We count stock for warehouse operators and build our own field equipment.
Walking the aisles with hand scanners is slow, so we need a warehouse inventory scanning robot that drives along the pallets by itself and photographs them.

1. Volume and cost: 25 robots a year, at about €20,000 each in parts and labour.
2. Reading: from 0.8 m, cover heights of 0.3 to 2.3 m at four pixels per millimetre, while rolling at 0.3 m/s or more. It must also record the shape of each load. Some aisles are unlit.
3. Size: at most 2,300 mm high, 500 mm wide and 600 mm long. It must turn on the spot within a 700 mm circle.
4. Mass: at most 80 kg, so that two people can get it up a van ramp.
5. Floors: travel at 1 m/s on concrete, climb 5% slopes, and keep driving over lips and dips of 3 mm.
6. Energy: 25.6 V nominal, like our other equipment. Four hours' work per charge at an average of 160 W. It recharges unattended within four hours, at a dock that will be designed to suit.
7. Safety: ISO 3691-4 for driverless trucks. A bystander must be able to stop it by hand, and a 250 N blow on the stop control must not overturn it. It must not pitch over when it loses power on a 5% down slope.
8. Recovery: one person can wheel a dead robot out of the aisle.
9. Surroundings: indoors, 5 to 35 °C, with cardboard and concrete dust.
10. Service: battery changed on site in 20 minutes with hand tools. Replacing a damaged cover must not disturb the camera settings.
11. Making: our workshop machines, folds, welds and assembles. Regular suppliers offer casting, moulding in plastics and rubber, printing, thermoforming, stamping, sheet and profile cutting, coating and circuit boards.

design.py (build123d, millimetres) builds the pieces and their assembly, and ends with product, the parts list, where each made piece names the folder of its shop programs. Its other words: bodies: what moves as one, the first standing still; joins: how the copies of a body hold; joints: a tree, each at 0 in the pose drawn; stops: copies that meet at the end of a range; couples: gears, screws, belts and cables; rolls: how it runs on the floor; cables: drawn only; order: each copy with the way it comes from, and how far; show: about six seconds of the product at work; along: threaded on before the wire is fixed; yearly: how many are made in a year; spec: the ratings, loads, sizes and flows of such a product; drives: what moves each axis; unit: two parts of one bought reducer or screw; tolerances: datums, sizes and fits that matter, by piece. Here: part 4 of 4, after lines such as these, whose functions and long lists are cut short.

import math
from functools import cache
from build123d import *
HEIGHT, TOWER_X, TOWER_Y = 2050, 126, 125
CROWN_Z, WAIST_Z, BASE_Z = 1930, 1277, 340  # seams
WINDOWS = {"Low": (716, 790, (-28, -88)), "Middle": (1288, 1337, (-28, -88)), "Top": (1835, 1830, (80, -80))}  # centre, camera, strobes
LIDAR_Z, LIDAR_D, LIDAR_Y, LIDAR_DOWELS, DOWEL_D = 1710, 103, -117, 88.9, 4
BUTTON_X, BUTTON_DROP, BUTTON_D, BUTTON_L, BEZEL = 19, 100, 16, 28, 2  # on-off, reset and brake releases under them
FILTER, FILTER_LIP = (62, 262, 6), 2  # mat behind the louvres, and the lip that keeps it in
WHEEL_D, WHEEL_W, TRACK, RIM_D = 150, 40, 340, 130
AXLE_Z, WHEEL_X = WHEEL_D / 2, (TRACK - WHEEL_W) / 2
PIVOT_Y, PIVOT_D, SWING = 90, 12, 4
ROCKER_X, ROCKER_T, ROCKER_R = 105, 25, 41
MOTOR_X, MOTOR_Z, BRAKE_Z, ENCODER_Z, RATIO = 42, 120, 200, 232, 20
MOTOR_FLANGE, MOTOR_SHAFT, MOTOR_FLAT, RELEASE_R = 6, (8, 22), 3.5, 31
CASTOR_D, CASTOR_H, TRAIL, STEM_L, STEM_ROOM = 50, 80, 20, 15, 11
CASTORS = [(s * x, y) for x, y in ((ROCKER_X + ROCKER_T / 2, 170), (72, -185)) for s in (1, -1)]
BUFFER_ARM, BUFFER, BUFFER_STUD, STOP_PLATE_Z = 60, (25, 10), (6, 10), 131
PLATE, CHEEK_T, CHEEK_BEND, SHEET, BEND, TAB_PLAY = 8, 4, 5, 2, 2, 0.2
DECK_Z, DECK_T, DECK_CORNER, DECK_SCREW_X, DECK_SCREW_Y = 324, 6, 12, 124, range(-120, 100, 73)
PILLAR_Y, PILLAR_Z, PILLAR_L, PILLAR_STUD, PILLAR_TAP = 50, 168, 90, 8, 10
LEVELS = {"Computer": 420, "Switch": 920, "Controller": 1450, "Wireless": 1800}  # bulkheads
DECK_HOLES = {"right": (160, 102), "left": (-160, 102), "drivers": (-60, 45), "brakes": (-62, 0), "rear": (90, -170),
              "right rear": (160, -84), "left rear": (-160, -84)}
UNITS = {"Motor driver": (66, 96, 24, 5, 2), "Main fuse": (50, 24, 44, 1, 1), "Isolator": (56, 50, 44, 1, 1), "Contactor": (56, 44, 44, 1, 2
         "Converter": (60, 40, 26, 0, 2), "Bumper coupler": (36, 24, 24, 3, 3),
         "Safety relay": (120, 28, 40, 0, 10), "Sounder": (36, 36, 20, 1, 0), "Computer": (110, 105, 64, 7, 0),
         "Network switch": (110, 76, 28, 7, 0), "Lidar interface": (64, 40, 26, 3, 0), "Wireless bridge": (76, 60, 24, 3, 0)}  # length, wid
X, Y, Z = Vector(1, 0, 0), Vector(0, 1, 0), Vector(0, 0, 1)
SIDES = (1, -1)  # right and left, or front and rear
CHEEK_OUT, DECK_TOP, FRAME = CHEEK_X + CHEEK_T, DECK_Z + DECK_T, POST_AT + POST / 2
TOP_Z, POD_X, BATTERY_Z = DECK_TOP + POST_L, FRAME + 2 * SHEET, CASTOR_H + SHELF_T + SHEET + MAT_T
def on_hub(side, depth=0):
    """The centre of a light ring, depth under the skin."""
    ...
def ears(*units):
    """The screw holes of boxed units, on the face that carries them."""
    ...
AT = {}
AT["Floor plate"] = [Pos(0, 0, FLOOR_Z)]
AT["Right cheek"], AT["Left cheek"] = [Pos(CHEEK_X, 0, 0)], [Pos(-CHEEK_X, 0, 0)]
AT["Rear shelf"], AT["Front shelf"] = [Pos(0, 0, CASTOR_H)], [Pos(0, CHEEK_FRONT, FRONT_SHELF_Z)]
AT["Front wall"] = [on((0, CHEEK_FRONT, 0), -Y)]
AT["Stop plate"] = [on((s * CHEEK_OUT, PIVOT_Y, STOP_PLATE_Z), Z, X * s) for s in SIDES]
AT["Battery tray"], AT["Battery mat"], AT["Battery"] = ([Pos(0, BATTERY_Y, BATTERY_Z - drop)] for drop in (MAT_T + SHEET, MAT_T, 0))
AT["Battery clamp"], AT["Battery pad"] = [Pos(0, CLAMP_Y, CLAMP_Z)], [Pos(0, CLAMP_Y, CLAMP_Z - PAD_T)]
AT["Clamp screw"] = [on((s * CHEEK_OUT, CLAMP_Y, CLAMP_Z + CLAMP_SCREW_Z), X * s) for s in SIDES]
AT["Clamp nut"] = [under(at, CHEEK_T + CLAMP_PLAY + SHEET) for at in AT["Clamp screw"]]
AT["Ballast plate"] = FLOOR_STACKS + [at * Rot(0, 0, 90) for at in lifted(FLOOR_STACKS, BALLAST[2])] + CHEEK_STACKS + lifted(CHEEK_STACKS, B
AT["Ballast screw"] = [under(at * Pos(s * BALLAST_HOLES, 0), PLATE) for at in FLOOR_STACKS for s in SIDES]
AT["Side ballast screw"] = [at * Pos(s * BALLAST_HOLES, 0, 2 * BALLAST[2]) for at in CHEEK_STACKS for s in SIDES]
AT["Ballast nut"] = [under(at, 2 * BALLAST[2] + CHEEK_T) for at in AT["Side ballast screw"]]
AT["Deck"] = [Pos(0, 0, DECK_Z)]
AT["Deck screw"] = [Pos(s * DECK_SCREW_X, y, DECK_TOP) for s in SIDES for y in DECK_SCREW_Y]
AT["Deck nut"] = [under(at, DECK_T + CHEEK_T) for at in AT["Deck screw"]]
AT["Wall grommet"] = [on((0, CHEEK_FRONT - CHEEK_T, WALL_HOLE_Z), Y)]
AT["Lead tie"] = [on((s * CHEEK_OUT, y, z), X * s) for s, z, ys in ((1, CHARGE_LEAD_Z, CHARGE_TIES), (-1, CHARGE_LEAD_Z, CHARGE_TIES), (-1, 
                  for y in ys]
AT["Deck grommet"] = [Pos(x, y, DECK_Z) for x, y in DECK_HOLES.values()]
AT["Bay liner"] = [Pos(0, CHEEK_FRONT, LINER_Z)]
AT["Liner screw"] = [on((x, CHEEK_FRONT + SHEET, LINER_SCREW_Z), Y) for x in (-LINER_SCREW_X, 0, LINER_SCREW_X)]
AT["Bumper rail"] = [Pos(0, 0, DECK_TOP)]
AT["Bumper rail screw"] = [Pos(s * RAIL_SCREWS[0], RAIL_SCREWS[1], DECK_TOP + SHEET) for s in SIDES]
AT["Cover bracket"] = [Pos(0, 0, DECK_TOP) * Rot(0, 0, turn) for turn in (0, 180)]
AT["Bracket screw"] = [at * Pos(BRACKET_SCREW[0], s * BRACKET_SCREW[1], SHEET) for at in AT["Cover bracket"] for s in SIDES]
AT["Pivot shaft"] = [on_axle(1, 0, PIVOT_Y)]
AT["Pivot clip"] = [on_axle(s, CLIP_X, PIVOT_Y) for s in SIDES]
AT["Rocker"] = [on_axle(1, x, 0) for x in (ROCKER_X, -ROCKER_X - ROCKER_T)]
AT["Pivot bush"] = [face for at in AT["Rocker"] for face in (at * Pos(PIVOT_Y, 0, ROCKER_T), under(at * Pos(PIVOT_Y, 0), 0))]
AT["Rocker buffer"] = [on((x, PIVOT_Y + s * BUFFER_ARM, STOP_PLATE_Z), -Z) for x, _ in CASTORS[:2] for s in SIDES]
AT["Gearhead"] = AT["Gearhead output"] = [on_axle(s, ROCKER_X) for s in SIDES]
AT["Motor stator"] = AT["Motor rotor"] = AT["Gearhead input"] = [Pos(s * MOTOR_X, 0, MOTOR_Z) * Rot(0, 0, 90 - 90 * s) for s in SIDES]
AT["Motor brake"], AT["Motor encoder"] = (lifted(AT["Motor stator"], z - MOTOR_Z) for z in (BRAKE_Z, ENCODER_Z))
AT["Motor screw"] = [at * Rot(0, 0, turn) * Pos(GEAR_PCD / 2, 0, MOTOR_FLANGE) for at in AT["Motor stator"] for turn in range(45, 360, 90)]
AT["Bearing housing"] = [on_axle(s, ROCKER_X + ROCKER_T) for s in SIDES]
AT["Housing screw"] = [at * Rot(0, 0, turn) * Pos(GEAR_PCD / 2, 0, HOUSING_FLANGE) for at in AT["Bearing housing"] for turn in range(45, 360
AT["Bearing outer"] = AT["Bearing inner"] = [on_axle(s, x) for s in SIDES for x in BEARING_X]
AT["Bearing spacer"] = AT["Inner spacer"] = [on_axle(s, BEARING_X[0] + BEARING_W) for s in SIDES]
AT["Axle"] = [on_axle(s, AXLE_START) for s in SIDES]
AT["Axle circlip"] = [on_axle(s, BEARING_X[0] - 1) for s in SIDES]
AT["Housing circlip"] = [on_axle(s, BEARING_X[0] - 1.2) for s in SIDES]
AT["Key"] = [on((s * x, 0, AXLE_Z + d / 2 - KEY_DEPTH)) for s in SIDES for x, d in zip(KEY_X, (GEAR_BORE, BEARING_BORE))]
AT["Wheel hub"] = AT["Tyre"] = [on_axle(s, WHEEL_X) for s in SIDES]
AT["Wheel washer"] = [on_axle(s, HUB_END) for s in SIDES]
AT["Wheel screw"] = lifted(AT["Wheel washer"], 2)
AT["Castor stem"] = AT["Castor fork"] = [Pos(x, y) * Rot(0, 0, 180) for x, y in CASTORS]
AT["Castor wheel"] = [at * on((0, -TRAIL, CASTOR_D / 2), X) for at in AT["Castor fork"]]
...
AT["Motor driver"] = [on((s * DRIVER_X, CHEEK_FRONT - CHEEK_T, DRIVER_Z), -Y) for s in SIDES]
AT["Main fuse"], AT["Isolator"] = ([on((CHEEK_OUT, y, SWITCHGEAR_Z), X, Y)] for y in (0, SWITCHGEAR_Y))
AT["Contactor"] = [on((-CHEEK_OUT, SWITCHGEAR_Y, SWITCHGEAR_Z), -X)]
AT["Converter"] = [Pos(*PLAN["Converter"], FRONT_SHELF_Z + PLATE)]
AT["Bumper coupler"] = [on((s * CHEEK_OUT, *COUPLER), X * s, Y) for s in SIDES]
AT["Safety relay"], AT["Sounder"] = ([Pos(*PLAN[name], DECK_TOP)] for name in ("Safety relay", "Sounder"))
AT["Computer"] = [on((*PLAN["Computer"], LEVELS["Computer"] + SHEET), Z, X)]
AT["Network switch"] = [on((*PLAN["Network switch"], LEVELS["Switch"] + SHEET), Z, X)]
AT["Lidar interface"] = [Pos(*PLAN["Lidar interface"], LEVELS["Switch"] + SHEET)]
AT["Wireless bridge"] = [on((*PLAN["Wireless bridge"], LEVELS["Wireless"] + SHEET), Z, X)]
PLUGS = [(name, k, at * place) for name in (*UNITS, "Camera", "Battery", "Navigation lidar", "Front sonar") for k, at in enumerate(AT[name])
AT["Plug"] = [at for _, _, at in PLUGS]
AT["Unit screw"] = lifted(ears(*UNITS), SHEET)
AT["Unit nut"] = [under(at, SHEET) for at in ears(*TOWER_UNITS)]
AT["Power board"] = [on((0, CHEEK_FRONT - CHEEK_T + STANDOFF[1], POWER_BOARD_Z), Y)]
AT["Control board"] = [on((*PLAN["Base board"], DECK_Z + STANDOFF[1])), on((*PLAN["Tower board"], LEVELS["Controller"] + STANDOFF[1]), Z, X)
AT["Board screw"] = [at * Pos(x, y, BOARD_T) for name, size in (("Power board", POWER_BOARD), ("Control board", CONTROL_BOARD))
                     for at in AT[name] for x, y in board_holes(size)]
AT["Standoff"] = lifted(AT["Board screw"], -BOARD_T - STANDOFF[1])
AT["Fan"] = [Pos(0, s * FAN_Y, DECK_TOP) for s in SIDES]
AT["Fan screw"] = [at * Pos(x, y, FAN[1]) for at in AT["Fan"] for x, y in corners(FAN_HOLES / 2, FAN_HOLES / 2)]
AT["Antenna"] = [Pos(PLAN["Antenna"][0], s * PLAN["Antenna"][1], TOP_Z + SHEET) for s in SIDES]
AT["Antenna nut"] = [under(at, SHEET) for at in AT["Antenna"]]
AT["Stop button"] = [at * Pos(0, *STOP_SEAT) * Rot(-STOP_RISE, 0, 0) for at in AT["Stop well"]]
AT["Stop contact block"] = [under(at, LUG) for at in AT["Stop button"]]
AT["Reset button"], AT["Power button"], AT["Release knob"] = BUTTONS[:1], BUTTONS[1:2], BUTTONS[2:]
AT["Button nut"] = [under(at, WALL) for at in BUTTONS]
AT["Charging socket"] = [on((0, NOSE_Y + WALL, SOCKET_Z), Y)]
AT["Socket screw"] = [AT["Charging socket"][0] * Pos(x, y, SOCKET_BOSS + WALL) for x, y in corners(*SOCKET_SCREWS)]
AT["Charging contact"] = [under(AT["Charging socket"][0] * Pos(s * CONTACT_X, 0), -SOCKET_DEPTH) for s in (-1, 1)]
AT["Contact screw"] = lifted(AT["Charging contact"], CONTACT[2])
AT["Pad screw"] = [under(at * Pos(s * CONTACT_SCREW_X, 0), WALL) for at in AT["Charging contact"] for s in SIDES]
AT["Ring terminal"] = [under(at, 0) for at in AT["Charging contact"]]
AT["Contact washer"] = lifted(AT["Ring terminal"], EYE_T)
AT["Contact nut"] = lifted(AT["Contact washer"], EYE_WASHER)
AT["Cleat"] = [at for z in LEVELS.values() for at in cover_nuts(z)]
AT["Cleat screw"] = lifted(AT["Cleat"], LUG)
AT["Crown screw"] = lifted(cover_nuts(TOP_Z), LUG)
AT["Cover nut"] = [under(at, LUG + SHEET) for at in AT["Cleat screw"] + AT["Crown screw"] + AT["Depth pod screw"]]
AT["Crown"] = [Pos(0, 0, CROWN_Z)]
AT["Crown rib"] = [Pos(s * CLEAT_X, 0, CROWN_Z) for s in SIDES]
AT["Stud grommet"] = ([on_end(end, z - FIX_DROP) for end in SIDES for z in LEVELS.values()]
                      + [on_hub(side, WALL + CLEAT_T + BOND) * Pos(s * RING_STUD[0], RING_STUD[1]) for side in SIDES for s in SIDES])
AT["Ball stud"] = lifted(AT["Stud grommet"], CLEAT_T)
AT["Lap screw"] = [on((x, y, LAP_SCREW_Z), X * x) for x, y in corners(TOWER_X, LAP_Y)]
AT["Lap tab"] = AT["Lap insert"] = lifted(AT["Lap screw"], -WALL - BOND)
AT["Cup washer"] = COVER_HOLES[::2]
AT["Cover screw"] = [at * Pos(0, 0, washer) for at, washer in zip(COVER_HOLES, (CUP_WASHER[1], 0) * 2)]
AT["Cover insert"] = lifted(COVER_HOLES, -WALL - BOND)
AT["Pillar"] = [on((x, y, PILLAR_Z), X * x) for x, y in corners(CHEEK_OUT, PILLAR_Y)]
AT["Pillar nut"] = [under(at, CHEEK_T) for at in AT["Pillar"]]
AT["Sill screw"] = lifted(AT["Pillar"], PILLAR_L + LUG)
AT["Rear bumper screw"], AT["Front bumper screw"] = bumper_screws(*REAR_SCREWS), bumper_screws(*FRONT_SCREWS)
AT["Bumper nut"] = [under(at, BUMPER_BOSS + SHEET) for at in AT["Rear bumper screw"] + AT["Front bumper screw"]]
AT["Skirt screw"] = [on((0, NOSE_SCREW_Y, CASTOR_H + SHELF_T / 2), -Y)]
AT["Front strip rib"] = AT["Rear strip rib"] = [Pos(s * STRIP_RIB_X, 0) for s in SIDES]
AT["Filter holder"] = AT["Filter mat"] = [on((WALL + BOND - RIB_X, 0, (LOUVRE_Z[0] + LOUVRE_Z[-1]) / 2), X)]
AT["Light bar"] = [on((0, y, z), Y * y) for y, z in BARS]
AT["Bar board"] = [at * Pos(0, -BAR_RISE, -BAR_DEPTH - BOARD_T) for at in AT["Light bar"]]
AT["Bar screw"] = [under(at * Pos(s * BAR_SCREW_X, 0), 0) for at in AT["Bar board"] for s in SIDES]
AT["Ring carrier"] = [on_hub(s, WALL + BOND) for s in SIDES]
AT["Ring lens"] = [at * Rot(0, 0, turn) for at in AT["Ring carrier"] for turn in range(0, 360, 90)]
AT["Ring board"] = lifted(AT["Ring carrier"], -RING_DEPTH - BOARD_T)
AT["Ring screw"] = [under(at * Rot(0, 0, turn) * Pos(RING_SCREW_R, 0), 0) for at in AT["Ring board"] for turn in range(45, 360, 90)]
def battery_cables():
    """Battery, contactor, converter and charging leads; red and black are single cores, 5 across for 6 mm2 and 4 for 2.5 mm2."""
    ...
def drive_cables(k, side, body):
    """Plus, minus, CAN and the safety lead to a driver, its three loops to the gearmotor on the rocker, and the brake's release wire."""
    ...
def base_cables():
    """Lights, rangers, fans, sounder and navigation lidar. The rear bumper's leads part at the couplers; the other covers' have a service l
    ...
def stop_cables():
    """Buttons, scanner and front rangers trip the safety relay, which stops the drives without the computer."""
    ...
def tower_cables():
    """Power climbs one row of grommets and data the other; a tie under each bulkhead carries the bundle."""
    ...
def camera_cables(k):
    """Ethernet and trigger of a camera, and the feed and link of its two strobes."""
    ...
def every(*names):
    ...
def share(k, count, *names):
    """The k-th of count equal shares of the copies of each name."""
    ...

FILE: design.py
def placed(*names):
    return [pair for name in names for pair in zip(every(name), AT[name])]


def made(name, material, finish):
    return {name: {"folder": name.lower().replace(" ", "_"), "material": material, "finish": finish}}


def bought(what, finish, material, grams, *threads, **more):
    return {"bought": what, "finish": finish, "material": material, "grams": grams, **({"threads": list(threads)} if threads else {}), **more}


def thread(male, d, start, end, pitch=None):
    return {"male": male, "d": d, "pitch": pitch or {3: 0.5, 4: 0.7, 5: 0.8, 6: 1, 10: 1.5}[d], "from": list(start), "to": list(end)}


def tapped(piece, d, screws, start, end):
    """The female threads of a bought unit under its screws."""
    back = AT[piece][0].inverse()
    return [thread(False, d, *([round(v, 2) for v in (back * at * Pos(0, 0, -depth)).position] for depth in (start, end))) for at in screws]


HAND = ("Right", "Left")
CASTOR_NAMES = ("right front", "left front", "right rear", "left rear")
MOTOR = "brushless servo motor 24 V 100 W 3000 rpm 0.32 N m, with spring brake 0.3 N m, monitored hand release and encoder of 1024 lines"
MOTOR_PARTS = ("Motor stator", "Motor rotor", "Motor brake", "Motor encoder")
GEARHEAD = "right-angle planetary gearbox 20:1, 60 frame, hollow shaft 14 mm"
GEARHEAD_PARTS = ("Gearhead", "Gearhead output", "Gearhead input")
CASTOR = "twin-wheel swivel castor 50 mm, 50 kg, stem M10 x 15"
LIDAR = "16-beam lidar 12 V 8 W"
LENS = "C-mount lens 8.5 mm f/2.8 for 2/3 inch sensors"
DEPTH = "stereo depth camera USB 5 V 3 W"
STOP = "emergency stop button 40 mm, latching, two NC contacts 24 V 3 A"


def carrier(at):
    """The sheet that a nut, grommet or standoff of the tower sits in."""
    names = {**{f"{name} bulkhead-1": z for name, z in LEVELS.items()}, "Top plate-1": TOP_Z}
    return min(names, key=lambda name: abs(names[name] - at.position.Z))


def shell_at(at, lower=False):
    return f"{HAND[at.position.X < 0]} {'lower' if lower or at.position.Z < WAIST_Z else 'upper'} shell-1"


def fittings():
    """Small parts that are fixed to a piece before it goes into the robot: copy, piece, join, and the way the copy comes from."""
    hosts = {
        "Deck nut": ["Right cheek-1"] * 4 + ["Left cheek-1"] * 4, "Clamp nut": ["Battery clamp-1"] * 2,
        "Bumper nut": ["Bumper rail-1"] * 2 + ["Bay liner-1"] * 4, "Camera bracket nut": ["Camera rail-1"] * 6,
        **{name: [carrier(at) for at in AT[name]] for name in ("Cover nut", "Rail nut", "Unit nut", "Bulkhead grommet", "Harness tie")},
        **{name: [f"{HAND[at.position.X < 0]} cheek-1" for at in AT[name]] for name in ("Pillar nut", "Ballast nut", "Lead tie")},
        "Standoff": ["Front wall-1"] * 6 + ["Deck-1"] * 4 + ["Controller bulkhead-1"] * 4, "Strobe standoff": ["Camera rail-1"] * 12,
        "Wall grommet": ["Front wall-1"], "Deck grommet": ["Deck-1"] * len(DECK_HOLES), "Rail grommet": ["Camera rail-1"] * 12,
        "Stud grommet": [carrier(at) for at in AT["Stud grommet"][:8]] + ["Cover bracket-1"] * 2 + ["Cover bracket-2"] * 2,
        "Lidar dowel": ["Lidar bracket-1"], "Diamond pin": ["Lidar bracket-1"], "Pivot bush": ["Rocker-1"] * 2 + ["Rocker-2"] * 2,
        "Pod insert": [f"{name} pod-1" for name in WINDOWS for _ in SIDES], "Lap insert": every("Lap tab"),
        "Plug": [f"{name}-{k + 1}" for name, k, _ in PLUGS],
        "Cover insert": ["Rear bumper-1", "Right sill-1", "Rear bumper-1", "Left sill-1"]}
    bonded = {
        "Cleat": [shell_at(at) for at in AT["Cleat"]], "Lap tab": [shell_at(at, True) for at in AT["Lap tab"]], "Crown rib": ["Crown-1"] * 2,
        "Ball stud": ["Front strip-1"] * 4 + ["Rear strip-1"] * 4 + ["Right side cover-1"] * 2 + ["Left side cover-1"] * 2,
        "Ring carrier": ["Right side cover-1", "Left side cover-1"], "Ring lens": ["Ring carrier-1"] * 4 + ["Ring carrier-2"] * 4,
        "Light bar": ["Rear bumper-1", "Front bumper-1"], "Sonar": ["Rear bumper-1"] * 3, "Front sonar": ["Front bumper-1"] * 2,
        "Front strip rib": ["Front strip-1"] * 2, "Rear strip rib": ["Rear strip-1"] * 2, "Filter holder": ["Left upper shell-1"], "Pane plug": ["Middle pane-1"],
        "Lidar collar": ["Rear strip-1"], "Battery pad": ["Battery clamp-1"]}
    behind = ("Standoff", "Strobe standoff", "Cleat", "Lap tab", "Crown rib", "Ball stud", "Ring carrier", "Sonar", "Front sonar", "Battery pad")
    ways = {"Front strip rib": -Y, "Rear strip rib": Y}
    return [(copy, host, "glue" if name in bonded else "snap" if name.endswith(("grommet", "tie")) else "press",
             ways.get(name, Plane(at).z_dir * (-1 if name in behind else 1)))
            for name, pieces in {**hosts, **bonded}.items() for (copy, at), host in zip(placed(name), pieces)]


def joins():
    cheeks = ("Right cheek-1", "Left cheek-1")
    welded = [*((cheek, plate) for cheek in cheeks for plate in ("Floor plate-1", "Rear shelf-1", "Front wall-1")),
              *zip(cheeks, every("Stop plate")), ("Front wall-1", "Front shelf-1"), ("Rear shelf-1", "Battery tray-1")]  # MIG
    locked = [*zip(every("Castor stem"), (*every("Rocker"), "Rear shelf-1", "Rear shelf-1")), *zip(every("Post foot screw"), every("Post")),
              *((copy, f"{host}-{k + 1}") for name, host in (("Wheel screw", "Axle"), ("Housing screw", "Gearhead"), ("Motor screw", "Gearhead"))
                for k in (0, 1) for copy in share(k, 2, name))]  # medium threadlocker, which a key undoes
    return [*([a, b, "weld"] for a, b in welded),
            *([copy, host, join] for copy, host, join, _ in fittings()),
            *([stud, seat, "snap"] for stud, seat in zip(every("Ball stud"), every("Stud grommet"))),
            *([f"{name} pane-1", f"{name} pod-1", "glue"] for name in WINDOWS),
            *([copy, f"{name} pod-1", "glue"] for copy, name in zip(every("Port pane"), WINDOWS)),
            *([copy, f"Post-{1 + 2 * (at.position.X < 0) + (at.position.Y < 0)}", "press"] for copy, at in placed("Level pin", "Bracket pin")),
            *([copy, f"Axle-{k + 1}", "press"] for k in (0, 1) for copy in share(k, 2, "Bearing inner")),
            *([tyre, hub, "overmould"] for tyre, hub in zip(every("Tyre"), every("Wheel hub"))),
            *([circlip, axle, "snap"] for circlip, axle in zip(every("Axle circlip"), every("Axle"))),
            *([circlip, housing, "snap"] for circlip, housing in zip(every("Housing circlip"), every("Bearing housing"))),
            *([copy, "Pivot shaft-1", "snap"] for copy in every("Pivot clip")),
            *([copy, host, "glue"] for copy, host in locked)]


def put(what, way=None, travel=60):
    step = {"put": [what] if isinstance(what, str) else what}
    return [{**step, "from": [round(v, 4) for v in way], "travel": travel} if way else step]


def drive(chosen, travel=30):
    """Steps that bring copies in along their own axes, those of one direction together."""
    ways = {}
    for copy in chosen:
        name, _, number = copy.rpartition("-")
        ways.setdefault(tuple(round(v, 4) + 0 for v in Plane(AT[name][int(number) - 1]).z_dir), []).append(copy)
    return [step for way, some in ways.items() for step in put(some, Vector(way), travel)]


def fitted(piece, way, travel=60, then=()):
    """A piece is built aside with its fittings and any further steps, and put in."""
    steps = [step for copy, host, _, side in FITTINGS if host == piece for step in fitted(copy, side, 25)] + list(then)
    return [{"group": piece.lower(), "steps": put(piece) + steps}, *put("@" + piece.lower(), way, travel)] if steps else put(piece, way, travel)


def chassis_steps():
    steps = put("Floor plate-1") + put("Right cheek-1", X) + put(["Rear shelf-1", "Front wall-1"], -X) + put("Left cheek-1", -X)
    steps += put("Front shelf-1", Y) + put("Stop plate-1", X) + put("Stop plate-2", -X) + put("Battery tray-1", Z, 260)
    steps += [step for copy, host, _, side in FITTINGS if host in ("Right cheek-1", "Left cheek-1", "Front wall-1") for step in put(copy, side, 25)]
    plates = every("Ballast plate")
    steps += [step for copy in plates[:4] for step in put(copy, -Y, 100)] + drive(plates[4:6]) + drive(plates[6:])
    steps += drive(every("Ballast screw", "Side ballast screw"), 60) + drive(every("Rocker buffer"))
    steps += unit_steps("Motor driver") + put("Pivot shaft-1", X, 260)
    for k, side in enumerate(SIDES):
        out, one = X * side, lambda name: f"{name}-{k + 1}"
        inner, outer = (share(2 * k + n, 4, "Bearing outer", "Bearing inner") for n in (0, 1))
        gearmotor = put(share(k, 2, *GEARHEAD_PARTS)) + put(share(k, 2, *MOTOR_PARTS), Z) + drive(share(k, 2, "Motor screw"), 100)
        steps += [{"group": one("gearmotor"), "steps": gearmotor}, {"put": ["@" + one("gearmotor")], "path": [[-16 * side, 0, 0], [0, 0, 65], [0, -300, 0]]}]
        steps += fitted(one("Rocker"), out) + put(one("Pivot clip"), -Y * side, 20)
        # Both bearings are pressed onto the axle by their inner rings; the set then slides into the housing's H7 bore.
        pressed = put(outer, -out, 80) + put([one("Inner spacer"), one("Bearing spacer")], -out, 70) + put(inner, -out) + put(one("Axle circlip"), -out)
        steps += fitted(one("Bearing housing"), out, 70, fitted(one("Axle"), -out, 80, pressed) + put(one("Housing circlip"), -out) + drive(share(k, 2, "Key"), 8))
        steps += drive(share(k, 2, "Housing screw"), 50) + fitted(one("Wheel hub"), out, 60, put(one("Tyre"), out))  # cured on its hub
        steps += put(one("Wheel washer"), out) + put(one("Wheel screw"), out)
    for k in range(len(CASTORS)):
        steps += put(share(k, len(CASTORS), "Castor stem", "Castor fork", "Castor wheel"), -Z, 30)
    return steps


def unit_steps(*names):
    owners = [name for name in UNITS for _ in ears(name)]
    steps = [step for copy, at in placed(*names) for step in fitted(copy, Plane(at).z_dir, 30)]
    return steps + drive([copy for copy, name in zip(every("Unit screw"), owners) if name in names])


def tower_steps():
    """On the deck: posts, bulkheads with their units, panels, and the optics."""
    steps = fitted("Navigation lidar-1", Z) + drive(every("Navigation lidar screw", "Fan")) + drive(every("Fan screw"), 40) + unit_steps("Safety relay", "Sounder")
    steps += fitted("Bumper rail-1", Z) + drive(every("Bumper rail screw"))
    steps += put("Control board-1", Z) + drive(every("Board screw")[6:10])
    steps += put(every("Post"), Z) + drive(every("Post foot screw"))
    for z in sorted({round(at.position.Z) for at in AT["Slot nut"]}):
        steps += put([copy for copy, at in placed("Slot nut") if round(at.position.Z) == z], Z, TOP_Z + 10 - z)
    steps += put(every("Gusset"), Z, 40) + drive(every("Gusset foot screw", "Gusset screw"), 12)
    loads = (unit_steps("Computer"), unit_steps("Network switch", "Lidar interface"), put("Control board-2", Z) + drive(every("Board screw")[10:]), unit_steps("Wireless bridge"))
    for k, (name, z) in enumerate(LEVELS.items()):
        steps += drive(share(k, len(LEVELS), "Level pin"))
        steps += fitted(f"{name} bulkhead-1", Z, TOP_Z + 50 - z, loads[k]) + drive(share(k, len(LEVELS), "Bulkhead screw"))
    steps += fitted("Top plate-1", Z, 60, drive(every("Antenna", "Antenna nut"))) + drive(every("Post head screw", "Bracket pin"))
    steps += drive(every("Shear panel")) + drive(every("Panel screw"))
    optics = []
    for k, name in enumerate(WINDOWS):
        optics += drive(share(k, 3, "Strobe board")) + drive(share(k, 3, "Strobe screw"))
        optics += fitted(f"{name} pod-1", X, 60, fitted(f"{name} pane-1", X) + put(f"Port pane-{k + 1}", X))
        optics += fitted(f"Camera-{k + 1}", -X, 60, put(share(k, 3, "Lens", "Lens glass"), X) + put(f"Camera bracket-{k + 1}", Y) + drive(share(k, 3, "Camera screw")))
    steps += fitted("Camera rail-1", X, 80, optics + drive(every("Pod screw", "Camera bracket screw"))) + drive(every("Rail screw"))
    steps += fitted("Lidar bracket-1", -Y, 60, put(every("Lidar base", "Lidar window", "Lidar cap"), -Y) + drive(every("Lidar screw"))) + drive(every("Lidar bracket screw"))
    steps += fitted("Depth camera pod-1", Y, 60, drive(every("Depth camera", "Depth camera glass", "Depth camera screw"))) + drive(every("Depth pod screw"))
    steps += put("Depth camera hood-1", Plane(AT["Depth camera"][0]).z_dir) + drive(every("Hood screw"))
    for k, buttons in enumerate((every("Power button", "Reset button"), every("Release knob"))):
        steps += fitted(f"Stop well-{k + 1}", -X, 60, drive([*share(k, 2, "Stop button", "Stop contact block"), *buttons, *share(k, 2, "Button nut")], 60))
    return steps + drive(every("Well screw"))


def tower_cover_steps():
    steps = []
    for hand, side in zip(HAND, SIDES):
        steps += fitted(f"{hand} lower shell-1", X * side, 160) + fitted(f"{hand} upper shell-1", X * side, 100, [] if side > 0 else put("Filter mat-1", Z, FILTER[1] + 4))
    steps += drive(every("Cleat screw", "Lap screw")) + fitted("Crown-1", Z, 170) + drive(every("Crown screw"))
    return steps + fitted("Front strip-1", Y, 80) + fitted("Rear strip-1", -Y, 100)


def battery_steps():
    """The battery slides in from the rear under the finished tower; the gearmotors take the same way."""
    steps = []
    for piece, lift in (("Battery-1", 14), ("Battery clamp-1", 10)):
        group, step = fitted(piece, None)
        steps += [group, {**step, "path": [[0, 0, lift], [0, -220, 0]]}]
    return steps + drive(every("Clamp screw"))


def base_cover_steps():
    """They go on last, by level screws from outside, so that battery, fuses, power board and running gear are reached with the robot standing and the tower closed."""
    stack = [step for name in ("Charging contact", "Pad screw", "Contact screw", "Ring terminal", "Contact washer", "Contact nut") for step in drive(every(name), 50)]
    contacts = fitted("Charging socket-1", Y, 60, stack) + drive(every("Socket screw"))
    steps = []
    for k, side in enumerate(SIDES):
        steps += drive(share(k, 2, "Pillar")) + fitted(f"{HAND[k]} sill-1", X * side) + drive(share(k, 2, "Sill screw"))
    for k, (end, way) in enumerate((("Rear", -Y), ("Front", Y))):
        steps += fitted(f"{end} bumper-1", way, 130, put(f"Bar board-{k + 1}", -way, 30) + drive(share(k, 2, "Bar screw")) + ([] if k else contacts))
        steps += drive(every(f"{end} bumper screw"))
    for k, side in enumerate(SIDES):
        out = Plane(on_hub(side)).z_dir
        steps += fitted(f"{HAND[k]} side cover-1", out, 90, put(f"Ring board-{k + 1}", -out) + drive(share(k, 2, "Ring screw")))
    return steps + drive(every("Skirt screw", "Cup washer")) + drive(every("Cover screw"))


def order():
    steps = chassis_steps() + unit_steps("Main fuse", "Isolator", "Contactor", "Converter", "Bumper coupler")
    steps += put("Power board-1", Y) + drive(every("Board screw")[:6])
    steps += put("Battery mat-1", Z, 250) + fitted("Bay liner-1", Y) + drive(every("Liner screw"))
    steps += fitted("Deck-1", Z, 60, tower_steps()) + drive(every("Deck screw"))
    steps += fitted("Cover bracket-1", X) + fitted("Cover bracket-2", -X) + drive(every("Bracket screw"))
    return steps + tower_cover_steps() + battery_steps() + base_cover_steps()


def bodies():
    groups = {"chassis": ["Floor plate-1"]}
    for k, hand in enumerate(("right", "left")):
        groups[f"{hand} rocker"] = [f"Castor stem-{k + 1}"] + share(k, 2, "Rocker", "Pivot bush", "Gearhead", "Motor stator", "Motor brake", "Motor encoder",
                                                                    "Motor screw", "Bearing housing", "Housing screw", "Bearing outer", "Bearing spacer", "Housing circlip")
        groups[f"{hand} wheel"] = share(k, 2, "Axle", "Bearing inner", "Inner spacer", "Axle circlip", "Key", "Gearhead output", "Wheel hub", "Tyre", "Wheel washer", "Wheel screw")
        groups[f"{hand} rotor"] = share(k, 2, "Motor rotor", "Gearhead input")
    for k, name in enumerate(CASTOR_NAMES):
        groups[f"{name} swivel"], groups[f"{name} castor"] = [f"Castor fork-{k + 1}"], [f"Castor wheel-{k + 1}"]
    return groups


def hinge(name, parent, at, axis, **more):
    return {"name": name, "type": "hinge", "on": parent, "moves": name, "at": list(at), "axis": list(axis), **more}


def joints():
    tree = []
    for hand, s in zip(("right", "left"), SIDES):
        tree += [hinge(f"{hand} rocker", "chassis", (s * (ROCKER_X + ROCKER_T / 2), PIVOT_Y, AXLE_Z), X, range=[-SWING, SWING], holds_by="load"),  # the floor sets it
                 hinge(f"{hand} wheel", f"{hand} rocker", (s * TRACK / 2, 0, AXLE_Z), -X),
                 hinge(f"{hand} rotor", f"{hand} rocker", (s * MOTOR_X, 0, MOTOR_Z), Z)]
    for name, parent, stem, wheel in zip(CASTOR_NAMES, ("right rocker", "left rocker", "chassis", "chassis"), AT["Castor stem"], AT["Castor wheel"]):
        tree += [hinge(f"{name} swivel", parent, stem.position + Z * 63, Z), hinge(f"{name} castor", f"{name} swivel", wheel.position, -Plane(wheel).z_dir)]
    return tree


FITTINGS = fittings()

product = {
    "name": "Warehouse inventory scanning robot",
    "yearly": 25,
    "pieces": {
        **made("Right upper shell", "ABS", "white paint"),
        **made("Left upper shell", "ABS", "white paint"),
        **made("Right lower shell", "ABS", "#3fb0e4 paint"),
        **made("Left lower shell", "ABS", "#3fb0e4 paint"),
        **made("Right side cover", "ABS", "#233d6e paint"),
        **made("Left side cover", "ABS", "#233d6e paint"),
        **made("Front strip", "ABS", "#101012 plastic"),
        **made("Rear strip", "ABS", "#101012 plastic"),
        **made("Front strip rib", "ABS", "#101012 plastic"),
        **made("Rear strip rib", "ABS", "#101012 plastic"),
        **made("Crown", "ABS", "#101012 plastic"),
        **made("Rear bumper", "PA12", "#141416 paint"),
        **made("Front bumper", "PA12", "#141416 paint"),
        **made("Right sill", "PA12", "#141416 paint"),
        **made("Left sill", "PA12", "#141416 paint"),
        **made("Lidar collar", "PA12", "#141416 plastic"),
        **made("Depth camera pod", "PA12", "#141416 plastic"),
        **made("Depth camera hood", "PA12", "#141416 plastic"),
        **made("Low pod", "PA12", "#141416 plastic"),
        **made("Middle pod", "PA12", "#141416 plastic"),
        **made("Top pod", "PA12", "#141416 plastic"),
        **made("Charging socket", "PA12", "#141416 plastic"),
        **made("Crown rib", "PA12", "#141416 plastic"),
        **made("Cleat", "PA12", "#141416 plastic"),
        **made("Lap tab", "PA12", "#141416 plastic"),
        **made("Ring carrier", "PA12", "#141416 plastic"),
        **made("Stop well", "PA12", "yellow plastic"),
        **made("Filter holder", "PA12", "#141416 plastic"),
        **made("Filter mat", "foam", "black foam"),  # open cells
        **made("Low pane", "acrylic", "#2c2f38 smoked translucent plastic"),
        **made("Middle pane", "acrylic", "#2c2f38 smoked translucent plastic"),
        **made("Top pane", "acrylic", "#2c2f38 smoked translucent plastic"),
        **made("Port pane", "acrylic", "#0a0a0c clear"),
        **made("Light bar", "acrylic", "#7fdcff opal plastic"),
        **made("Ring lens", "acrylic", "#7fdcff opal plastic"),
        **made("Charging contact", "copper", "nickel"),
        **made("Floor plate", "mild steel S235", "black paint"),
        **made("Right cheek", "mild steel S235", "black paint"),
        **made("Left cheek", "mild steel S235", "black paint"),
        **made("Rear shelf", "mild steel S235", "black paint"),
        **made("Front shelf", "mild steel S235", "black paint"),
        **made("Front wall", "mild steel S235", "black paint"),
        **made("Stop plate", "mild steel S235", "black paint"),
        **made("Battery tray", "mild steel S235", "black paint"),
        **made("Ballast plate", "mild steel S235", "black paint"),
        **made("Battery clamp", "mild steel S235", "zinc steel"),
        **made("Battery mat", "rubber EPDM", "black rubber"),
        **made("Battery pad", "foam", "black foam"),
        **made("Deck", "aluminium 6061-T6", "black paint"),
        **made("Bay liner", "aluminium 5052-H32", "#0a0a0b paint"),
        **made("Bumper rail", "aluminium 5052-H32", "#0a0a0b paint"),
        **made("Cover bracket", "aluminium 5052-H32", "#0a0a0b paint"),
        **made("Computer bulkhead", "aluminium 5052-H32", "aluminium"),
        **made("Switch bulkhead", "aluminium 5052-H32", "aluminium"),
        **made("Controller bulkhead", "aluminium 5052-H32", "aluminium"),
        **made("Wireless bulkhead", "aluminium 5052-H32", "aluminium"),
        **made("Top plate", "aluminium 5052-H32", "aluminium"),
        **made("Shear panel", "aluminium 5052-H32", "aluminium"),
        **made("Camera rail", "aluminium 5052-H32", "aluminium"),
        **made("Camera bracket", "aluminium 5052-H32", "aluminium"),
        **made("Lidar bracket", "aluminium 5052-H32", "aluminium"),
        **made("Post", "aluminium 6063-T6", "aluminium"),  # stock profile, sawn and tapped
        **made("Rocker", "aluminium 6061-T6", "aluminium"),
        **made("Bearing housing", "aluminium 6061-T6", "aluminium"),
        **made("Bearing spacer", "aluminium 6061-T6", "aluminium"),
        **made("Inner spacer", "aluminium 6061-T6", "aluminium"),
        **made("Wheel hub", "aluminium 6061-T6", "aluminium"),
        **made("Pivot shaft", "steel C45", "blackened steel"),
        **made("Axle", "steel C45", "blackened steel"),
        **made("Tyre", "rubber NR", "dark grey rubber"),
        **made("Power board", "FR4", "green"),
        **made("Control board", "FR4", "green"),
        **made("Strobe board", "FR4", "black"),
        **made("Bar board", "FR4", "white"),
        **made("Ring board", "FR4", "black"),
        "Gearhead": bought(GEARHEAD, "aluminium", "aluminium", 1250, *tapped("Gearhead", 5, AT["Housing screw"][:4], 33, 47),
                           *tapped("Gearhead", 4, AT["Motor screw"][:4], MOTOR_FLANGE, MOTOR_FLANGE + 12)),
        "Gearhead output": bought(GEARHEAD, "steel", "steel", 400),
        "Gearhead input": bought(GEARHEAD, "steel", "steel", 50),
        "Motor stator": bought(MOTOR, "black paint", "steel", 850),
        "Motor rotor": bought(MOTOR, "steel", "steel", 350),
        "Motor brake": bought(MOTOR, "zinc steel", "steel", 380),
        "Motor encoder": bought(MOTOR, "black plastic", "PA6", 40),
        "Castor stem": bought(CASTOR, "zinc steel", "steel", 90, thread(True, 10, (0, 0, CASTOR_H), (0, 0, CASTOR_H + STEM_L))),
        "Castor fork": bought(CASTOR, "black paint", "steel", 110),
        "Castor wheel": bought(CASTOR, "dark grey rubber", "polyurethane", 80),
        "Bearing outer": {"bought": "BEARING 6002"},
        "Bearing inner": {"bought": "BEARING 6002"},
        "Pivot bush": bought("flanged polymer bush 12 x 18 x 12", "dark grey plastic", "PA6", 3),
        "Pivot clip": {"bought": "DIN6799 9"},
        "Axle circlip": bought("circlip DIN 471 15 x 1", "blackened steel", "spring steel", 1, flexible=True),
        "Housing circlip": bought("circlip DIN 472 32 x 1.2", "blackened steel", "spring steel", 2, flexible=True),
        "Key": bought("parallel key DIN 6885 A 5 x 5 x 16", "steel", "steel C45", 3),
        "Wheel washer": bought("washer 6.4 x 25 x 2", "zinc steel", "steel", 7),
        "Rocker buffer": bought("rubber buffer 25 x 10, 70 Shore A, 900 N, M6 stud", "black rubber", "rubber", 14, thread(True, BUFFER_STUD[0], (0, 0, 0), (0, 0, -BUFFER_STUD[1]))),
        "Slot nut": bought("T-slot nut M4 with sprung ball, slot 6", "zinc steel", "steel", 2, thread(False, 4, (0, 0, -0.6), (0, 0, -5.2))),
        "Level pin": bought("spring pin ISO 8752 3 x 18", "blackened steel", "spring steel", 0.6),
        "Bracket pin": bought("spring pin ISO 8752 3 x 18", "blackened steel", "spring steel", 0.6),
        "Gusset": bought("die-cast corner bracket 28 x 28 x 20", "aluminium", "aluminium", 10),
        "Pillar": bought("hexagon spacer M5 x 90, male-female", "zinc steel", "steel", 60, thread(True, 5, (0, 0, 0), (0, 0, -PILLAR_STUD)),
                         thread(False, 5, (0, 0, PILLAR_L), (0, 0, PILLAR_L - PILLAR_TAP))),
        "Ball stud": bought("bond-on ball stud 5 mm", "black plastic", "PA6", 1),
        "Stud grommet": bought("rubber grommet 4 x 10 x 2", "black rubber", "rubber", 1),
        "Pane plug": bought("blanking plug 6 mm", "#050506 plastic", "ABS", 0.2),
        "Cup washer": bought("cup washer 4.3 x 14", "stainless steel", "stainless steel", 1),
        "Wall grommet": bought("rubber grommet 24 x 28 x 4", "black rubber", "rubber", 3),
        "Deck grommet": bought("rubber grommet 24 x 28 x 6", "black rubber", "rubber", 3),
        "Bulkhead grommet": bought("rubber grommet 24 x 28 x 2", "black rubber", "rubber", 3),
        "Rail grommet": bought("rubber grommet 10 x 14 x 2", "black rubber", "rubber", 1),
        "Harness tie": bought("push-mount cable tie with offset arm, hole 6.4", "black plastic", "PA6", 2),
        "Lead tie": bought("push-mount cable tie with stand-off, hole 6.4", "black plastic", "PA6", 1),
        "Battery": bought("LiFePO4 battery pack 25.6 V 30 Ah with protection board, thermistor, charge gauge on CAN and remote on-off", "dark grey plastic", "ABS", 7500),
        "Motor driver": bought("brushless servo driver 24 V (18 to 36) 15 A peak, CAN, brake output, quick stop, two-channel safe torque off", "black paint", "aluminium", 260),
        "Main fuse": bought("MIDI fuse 40 A 32 V in a covered holder", "black plastic", "PA6", 70),
        "Isolator": bought("battery isolator switch 48 V 100 A", "red plastic", "PA6", 150),
        "Contactor": bought("safety contactor 50 A with mirror contact, coil 24 V 2 W", "grey plastic", "PA6", 280),
        "Converter": bought("buck-boost DC-DC converter 24 V 4 A, input 18 to 36", "black paint", "aluminium", 140),
        "Bumper coupler": bought("plug-through coupler block, one power way 20 A and two signal ways", "grey plastic", "PA6", 30),
        "Safety relay": bought("programmable two-channel safety relay with timed outputs and contactor monitoring, 24 V 3 W", "yellow plastic", "PA6", 220),
        "Sounder": bought("sounder 24 V 1 W", "black plastic", "ABS", 30),
        "Computer": bought("embedded computer 24 V (12 to 36) 50 W with heat sink and fan", "dark grey paint", "aluminium", 1500),
        "Network switch": bought("PoE Ethernet switch 24 V 6 W", "blue paint", "steel", 450),
        "Lidar interface": bought("lidar interface box 12 V 1 W", "black plastic", "ABS", 110),
        "Wireless bridge": bought("wireless bridge PoE 5 W", "grey paint", "aluminium", 200),
        "Plug": bought("keyed push-in cable plug with crimp contacts", "white plastic", "PA6", 2),
        "Fan": bought("fan 80 x 25 with guard, 24 V 2 W", "black plastic", "PBT", 90),
        "Camera": bought("global-shutter camera, 2/3 inch sensor of 4200 x 2160 pixels, C-mount, PoE 3 W", "black paint", "aluminium", 90,
                         thread(False, 25.4, (0, 0, 0), (0, 0, -6), 0.794), *tapped("Camera", 3, AT["Camera screw"][:4], SHEET, 7.5)),
        "Lens": bought(LENS, "black paint", "aluminium", 55, thread(True, 25.4, (0, 0, 0), (0, 0, -4), 0.794)),
        "Lens glass": bought(LENS, "clear", "glass", 30),
        "Lidar base": bought(LIDAR, "aluminium", "aluminium", 330, thread(False, 6.35, (0, 0, 0), (0, 0, 9), 1.27)),
        "Lidar window": bought(LIDAR, "#0c0e14 plastic", "PC", 380),
        "Lidar cap": bought(LIDAR, "#b4b6ba paint", "aluminium", 120),
        "Lidar screw": bought("socket cap screw 1/4-20 x 3/8", "zinc steel", "steel", 5, thread(True, 6.35, (0, 0, 0), (0, 0, -9.5), 1.27)),
        "Lidar dowel": {"bought": "ISO2338 4x6"},
        "Diamond pin": bought("diamond locating pin, head 4 x 4, shank 3 m6 x 2", "steel", "steel", 0.4),
        "Navigation lidar": bought("safety laser scanner, PL d, two safety outputs and Ethernet, 24 V 6 W", "black plastic", "PC", 800,
                                   *tapped("Navigation lidar", 3, AT["Navigation lidar screw"], DECK_T, 14)),
        "Depth camera": bought(DEPTH, "aluminium", "aluminium", 66, *tapped("Depth camera", 3, AT["Depth camera screw"], SHEET, 7.5)),
        "Depth camera glass": bought(DEPTH, "#0c0e14 plastic", "PC", 6),
        "Sonar": bought("ultrasonic ranger 16 mm, 5 V 0.1 W", "#050506 plastic", "ABS", 8),
        "Front sonar": bought("ultrasonic ranger 16 mm with switching output, 24 V 0.5 W", "#050506 plastic", "ABS", 10),
        "Antenna": bought("dual-band stub antenna, M6 stud", "black plastic", "TPE", 15, thread(True, 6, (0, 0, 0), (0, 0, -12))),
        "Antenna nut": {"bought": "ISO4035 M6"},
        "Stop button": bought(STOP, "red plastic", "PA6", 35),
        "Stop contact block": bought(STOP, "black plastic", "PA6", 40),
        "Power button": bought("latching push button 16 mm, 24 V 2 A", "steel", "stainless steel", 14, thread(True, BUTTON_D, (0, 0, 0), (0, 0, -14), 1)),
        "Reset button": bought("momentary push button 16 mm, 24 V 2 A", "blue plastic", "PA6", 8, thread(True, BUTTON_D, (0, 0, 0), (0, 0, -14), 1)),
        "Release knob": bought("quarter-turn Bowden control 16 mm with detent", "black plastic", "PA6", 20, thread(True, BUTTON_D, (0, 0, 0), (0, 0, -14), 1)),
        "Button nut": bought("panel nut M16 x 1", "nickel", "brass", 3, thread(False, BUTTON_D, (0, 0, 0), (0, 0, 3), 1)),
        "Deck nut": {"bought": "CLINCH M6"},
        "Ballast nut": {"bought": "CLINCH M6"},
        "Clamp nut": {"bought": "CLINCH M4"},
        "Bumper nut": {"bought": "CLINCH M4"},
        "Camera bracket nut": {"bought": "CLINCH M4"},
        "Cover nut": {"bought": "CLINCH M4"},
        "Rail nut": {"bought": "CLINCH M4"},
        "Pillar nut": {"bought": "CLINCH M5"},
        "Unit nut": {"bought": "CLINCH M4"},
        "Standoff": {"bought": "STANDOFF M3x12"},
        "Strobe standoff": {"bought": "STANDOFF M3x25"},
        "Pod insert": {"bought": "INSERT M4x6"},
        "Lap insert": {"bought": "INSERT M4x6"},
        "Cover insert": {"bought": "INSERT M4x6"},
        "Contact screw": {"bought": "ISO10642 M4x12"},
        "Contact nut": {"bought": "ISO4032 M4"},
        "Ring terminal": bought("insulated crimp ring terminal M4, 2.5 mm2", "tin", "copper", 1),
        "Contact washer": bought("conical washer DIN 6796 4.3 x 9 x 1", "zinc steel", "spring steel", 0.4),

        "Pad screw": {"bought": "ISO7380 M3x6"},
        "Socket screw": {"bought": "TAPPING 2.9x9.5"},
        "Bar screw": {"bought": "TAPPING 2.9x9.5"},
        "Ring screw": {"bought": "TAPPING 2.9x9.5"},
        "Hood screw": {"bought": "TAPPING 2.9x9.5"},
        "Housing screw": {"bought": "ISO4762 M5x45"},
        "Motor screw": {"bought": "ISO4762 M4x16"},
        "Deck screw": {"bought": "ISO4762 M6x16"},
        "Post foot screw": {"bought": "ISO4762 M5x16"},
        "Fan screw": {"bought": "ISO4762 M4x30"},
        "Side ballast screw": {"bought": "ISO4762 M6x50"},
        "Ballast screw": {"bought": "ISO7380 M6x40"},
        "Wheel screw": {"bought": "ISO7380 M6x16"},
        "Post head screw": {"bought": "ISO7380 M5x12"},
        "Skirt screw": {"bought": "ISO7380 M5x20", "finish": "zinc steel"},
        "Clamp screw": {"bought": "ISO7380 M4x10"},
        "Cleat screw": {"bought": "ISO7380 M4x10"},
        "Crown screw": {"bought": "ISO7380 M4x10"},
        "Depth pod screw": {"bought": "ISO7380 M4x10"},
        "Well screw": {"bought": "ISO7380 M4x10"},
        "Sill screw": {"bought": "ISO7380 M5x12"},
        "Rear bumper screw": {"bought": "ISO7380 M4x10", "finish": "zinc steel"},
        "Front bumper screw": {"bought": "ISO7380 M4x10", "finish": "zinc steel"},
        "Lap screw": {"bought": "ISO7380 M4x10"},
        "Cover screw": {"bought": "ISO7380 M4x10", "finish": "zinc steel"},
        "Liner screw": {"bought": "ISO7380 M4x8"},
        "Bumper rail screw": {"bought": "ISO7380 M4x8"},
        "Bracket screw": {"bought": "ISO7380 M4x8"},
        "Gusset foot screw": {"bought": "ISO7380 M4x8"},
        "Gusset screw": {"bought": "ISO7380 M4x8"},
        "Bulkhead screw": {"bought": "ISO7380 M4x8"},
        "Lidar bracket screw": {"bought": "ISO7380 M4x8"},
        "Rail screw": {"bought": "ISO7380 M4x8"},
        "Pod screw": {"bought": "ISO7380 M4x8"},
        "Panel screw": {"bought": "ISO7380 M4x6"},
        "Unit screw": {"bought": "ISO7380 M4x8"},
        "Camera bracket screw": {"bought": "ISO7380 M4x6"},
        "Navigation lidar screw": {"bought": "ISO7380 M3x12"},
        "Board screw": {"bought": "ISO7380 M3x6"},
        "Strobe screw": {"bought": "ISO7380 M3x6"},
        "Camera screw": {"bought": "ISO7380 M3x6"},
        "Depth camera screw": {"bought": "ISO7380 M3x5"},
    },
    # The lidar's two pin holes are reamed in one jig.
    "tolerances": {"Lidar bracket": {"general": "ISO 2768-mK",
                                     "features": [{"at": [s * LIDAR_DOWELS / 2, 0, -LIDAR_Y - FRAME - SHEET / 2], "size": "H7", "position": 0.08} for s in SIDES]}},
    "bodies": bodies(),
    "joins": joins(),
    "joints": joints(),
    "stops": [{"joint": f"{hand} rocker", "at": s * SWING, "between": [f"Rocker-{k + 1}", f"Rocker buffer-{2 * k + n + 1}"]}
              for k, hand in enumerate(("right", "left")) for n, s in enumerate(SIDES)],
    "couples": [{"follows": f"{hand} rotor", "drive": f"{hand} wheel", "ratio": s * RATIO, "between": [f"Gearhead input-{k + 1}", f"Gearhead output-{k + 1}"], "unit": True}
                for k, (hand, s) in enumerate(zip(("right", "left"), SIDES))],
    # 0.32 N m x 20 x 0.86 = 5.5 N m, against 3.1 to speed up 71 kg at 0.5 m/s2 on a 5% slope; 3000 rpm / 20 = 900 degrees a second, 1.18 m/s.
    # The drivers ramp a stop at 1.5 m/s2. If power fails, the spring brakes close unramped: 160 N, 186 with gear friction, or 2.3 to 2.6 m/s2.
    #   The 59 kg on the pivots has its centre 124 behind and 375 above them, so the rear castors stay down up to 3.2 m/s2 (2.75 down a 5% slope).
    #   Past that the buffers bear, and it tips at 20 degrees. Backward, with only its rangers to guard it, it is held to 0.15 m/s.
    # 250 N along the upper stop button's axis heels it with 69 N m; the first wheel lifts at 89 N m.
    "drives": [{"joint": f"{hand} wheel", "by": [f"Motor stator-{k + 1}", f"Motor rotor-{k + 1}"], "rated": 5.5, "peak": 12, "speed": 900, "brake": True}
               for k, hand in enumerate(("right", "left"))],
    "rolls": {"along": [0, 1, 0], "wheels": [["right wheel", "Tyre-1"], ["left wheel", "Tyre-2"],
                                             *([f"{name} castor", wheel] for name, wheel in zip(CASTOR_NAMES, every("Castor wheel")))]},
    # Rails. Battery 25.6 V 30 Ah, 29.2 V on charge -> 40 A fuse -> isolator -> power board (6 mm2). Contacts, 10 A -> couplers -> ideal diode and 15 A fuse (2.5 mm2).
    #   The power button (grey) switches the battery's protection board, which reports charge and current on CAN; the isolator is for service and transport.
    #   Drives, 25 A fuse -> contactor, with 100 ohms of precharge across it -> a 15 A fuse and a red and a black 2.5 mm2 core for each driver, 5 A rated and 11 A peak.
    #   Computer, 2 A, 5 A fuse. Converter, 5 A fuse -> regulated 24 V, 2.6 A, 4 A fuse: switch, safety relay with scanner and front rangers, both control boards,
    #   12 V 2 A converter -> lidar interface -> 16-beam lidar, and 5 V 2 A converter -> sensor ports of the control boards, which make their own 3.3 V.
    # Each motor (orange), brake (grey) and encoder with its Hall sensors (green) has a loop to its driver; the drivers are on the base board's CAN (violet).
    #   A Bowden wire (black) from each release knob lifts a brake without power, so that the robot can be wheeled; the drivers stay off until it is turned back.
    # Stop buttons and scanner (yellow, two channels each) and the front rangers, which look under the scanner's plane, go to the safety relay.
    #   It starts both drivers' quick stop by wire and tells the computer; after 1 s it sets their safe torque off and drops the contactor, and the brakes close.
    #   It does not reset while the contactor's mirror contact shows a weld. The reset button shares the upper stop button's cable.
    # Base control board: two light bars, two rings, two fans and the sounder on its seven outputs, three rear rangers on its sensor ports.
    # Tower control board: three pairs of strobes on its outputs, three camera triggers on its sensor ports.
    #   A pair has 48 LEDs of 450 lm: 3600 lux at 0.8 m through the smoked pane, 2.9 lux s in 0.8 ms, where f/2.8 at ISO 800 needs 2.5.
    # Computer: scanner by Ethernet, depth camera by USB, both control boards by CAN. Switch: cameras and wireless bridge with power over Ethernet, lidar interface.
    "cables": [*battery_cables(), *drive_cables(0, 1, "right rocker"), *drive_cables(1, -1, "left rocker"), *stop_cables(), *base_cables(), *tower_cables(),
               *(lead for k in range(len(WINDOWS)) for lead in camera_cables(k))],
    "order": order(),
    "show": [{"move": {"roll": -600}, "seconds": 4},
             {"move": {"roll": -480, **{f"{name} swivel": 180 for name in CASTOR_NAMES}}, "seconds": 1},
             {"light": True, "seconds": 0.4},
             {"move": {"roll": 720}, "seconds": 3, "steady": True}],
    "spec": {"size": [444, 526, HEIGHT], "grams": 65000, "volts": 25.6, "watts": 160, "run_hours": 4,
             "loads": [*({"on": well, "newtons": 250, "way": list(-Plane(at).z_dir), "at": list(at.position)} for well, at in zip(every("Stop well"), AT["Stop button"])),
                       {"joint": "right wheel", "newton_metres": 12}]},
}
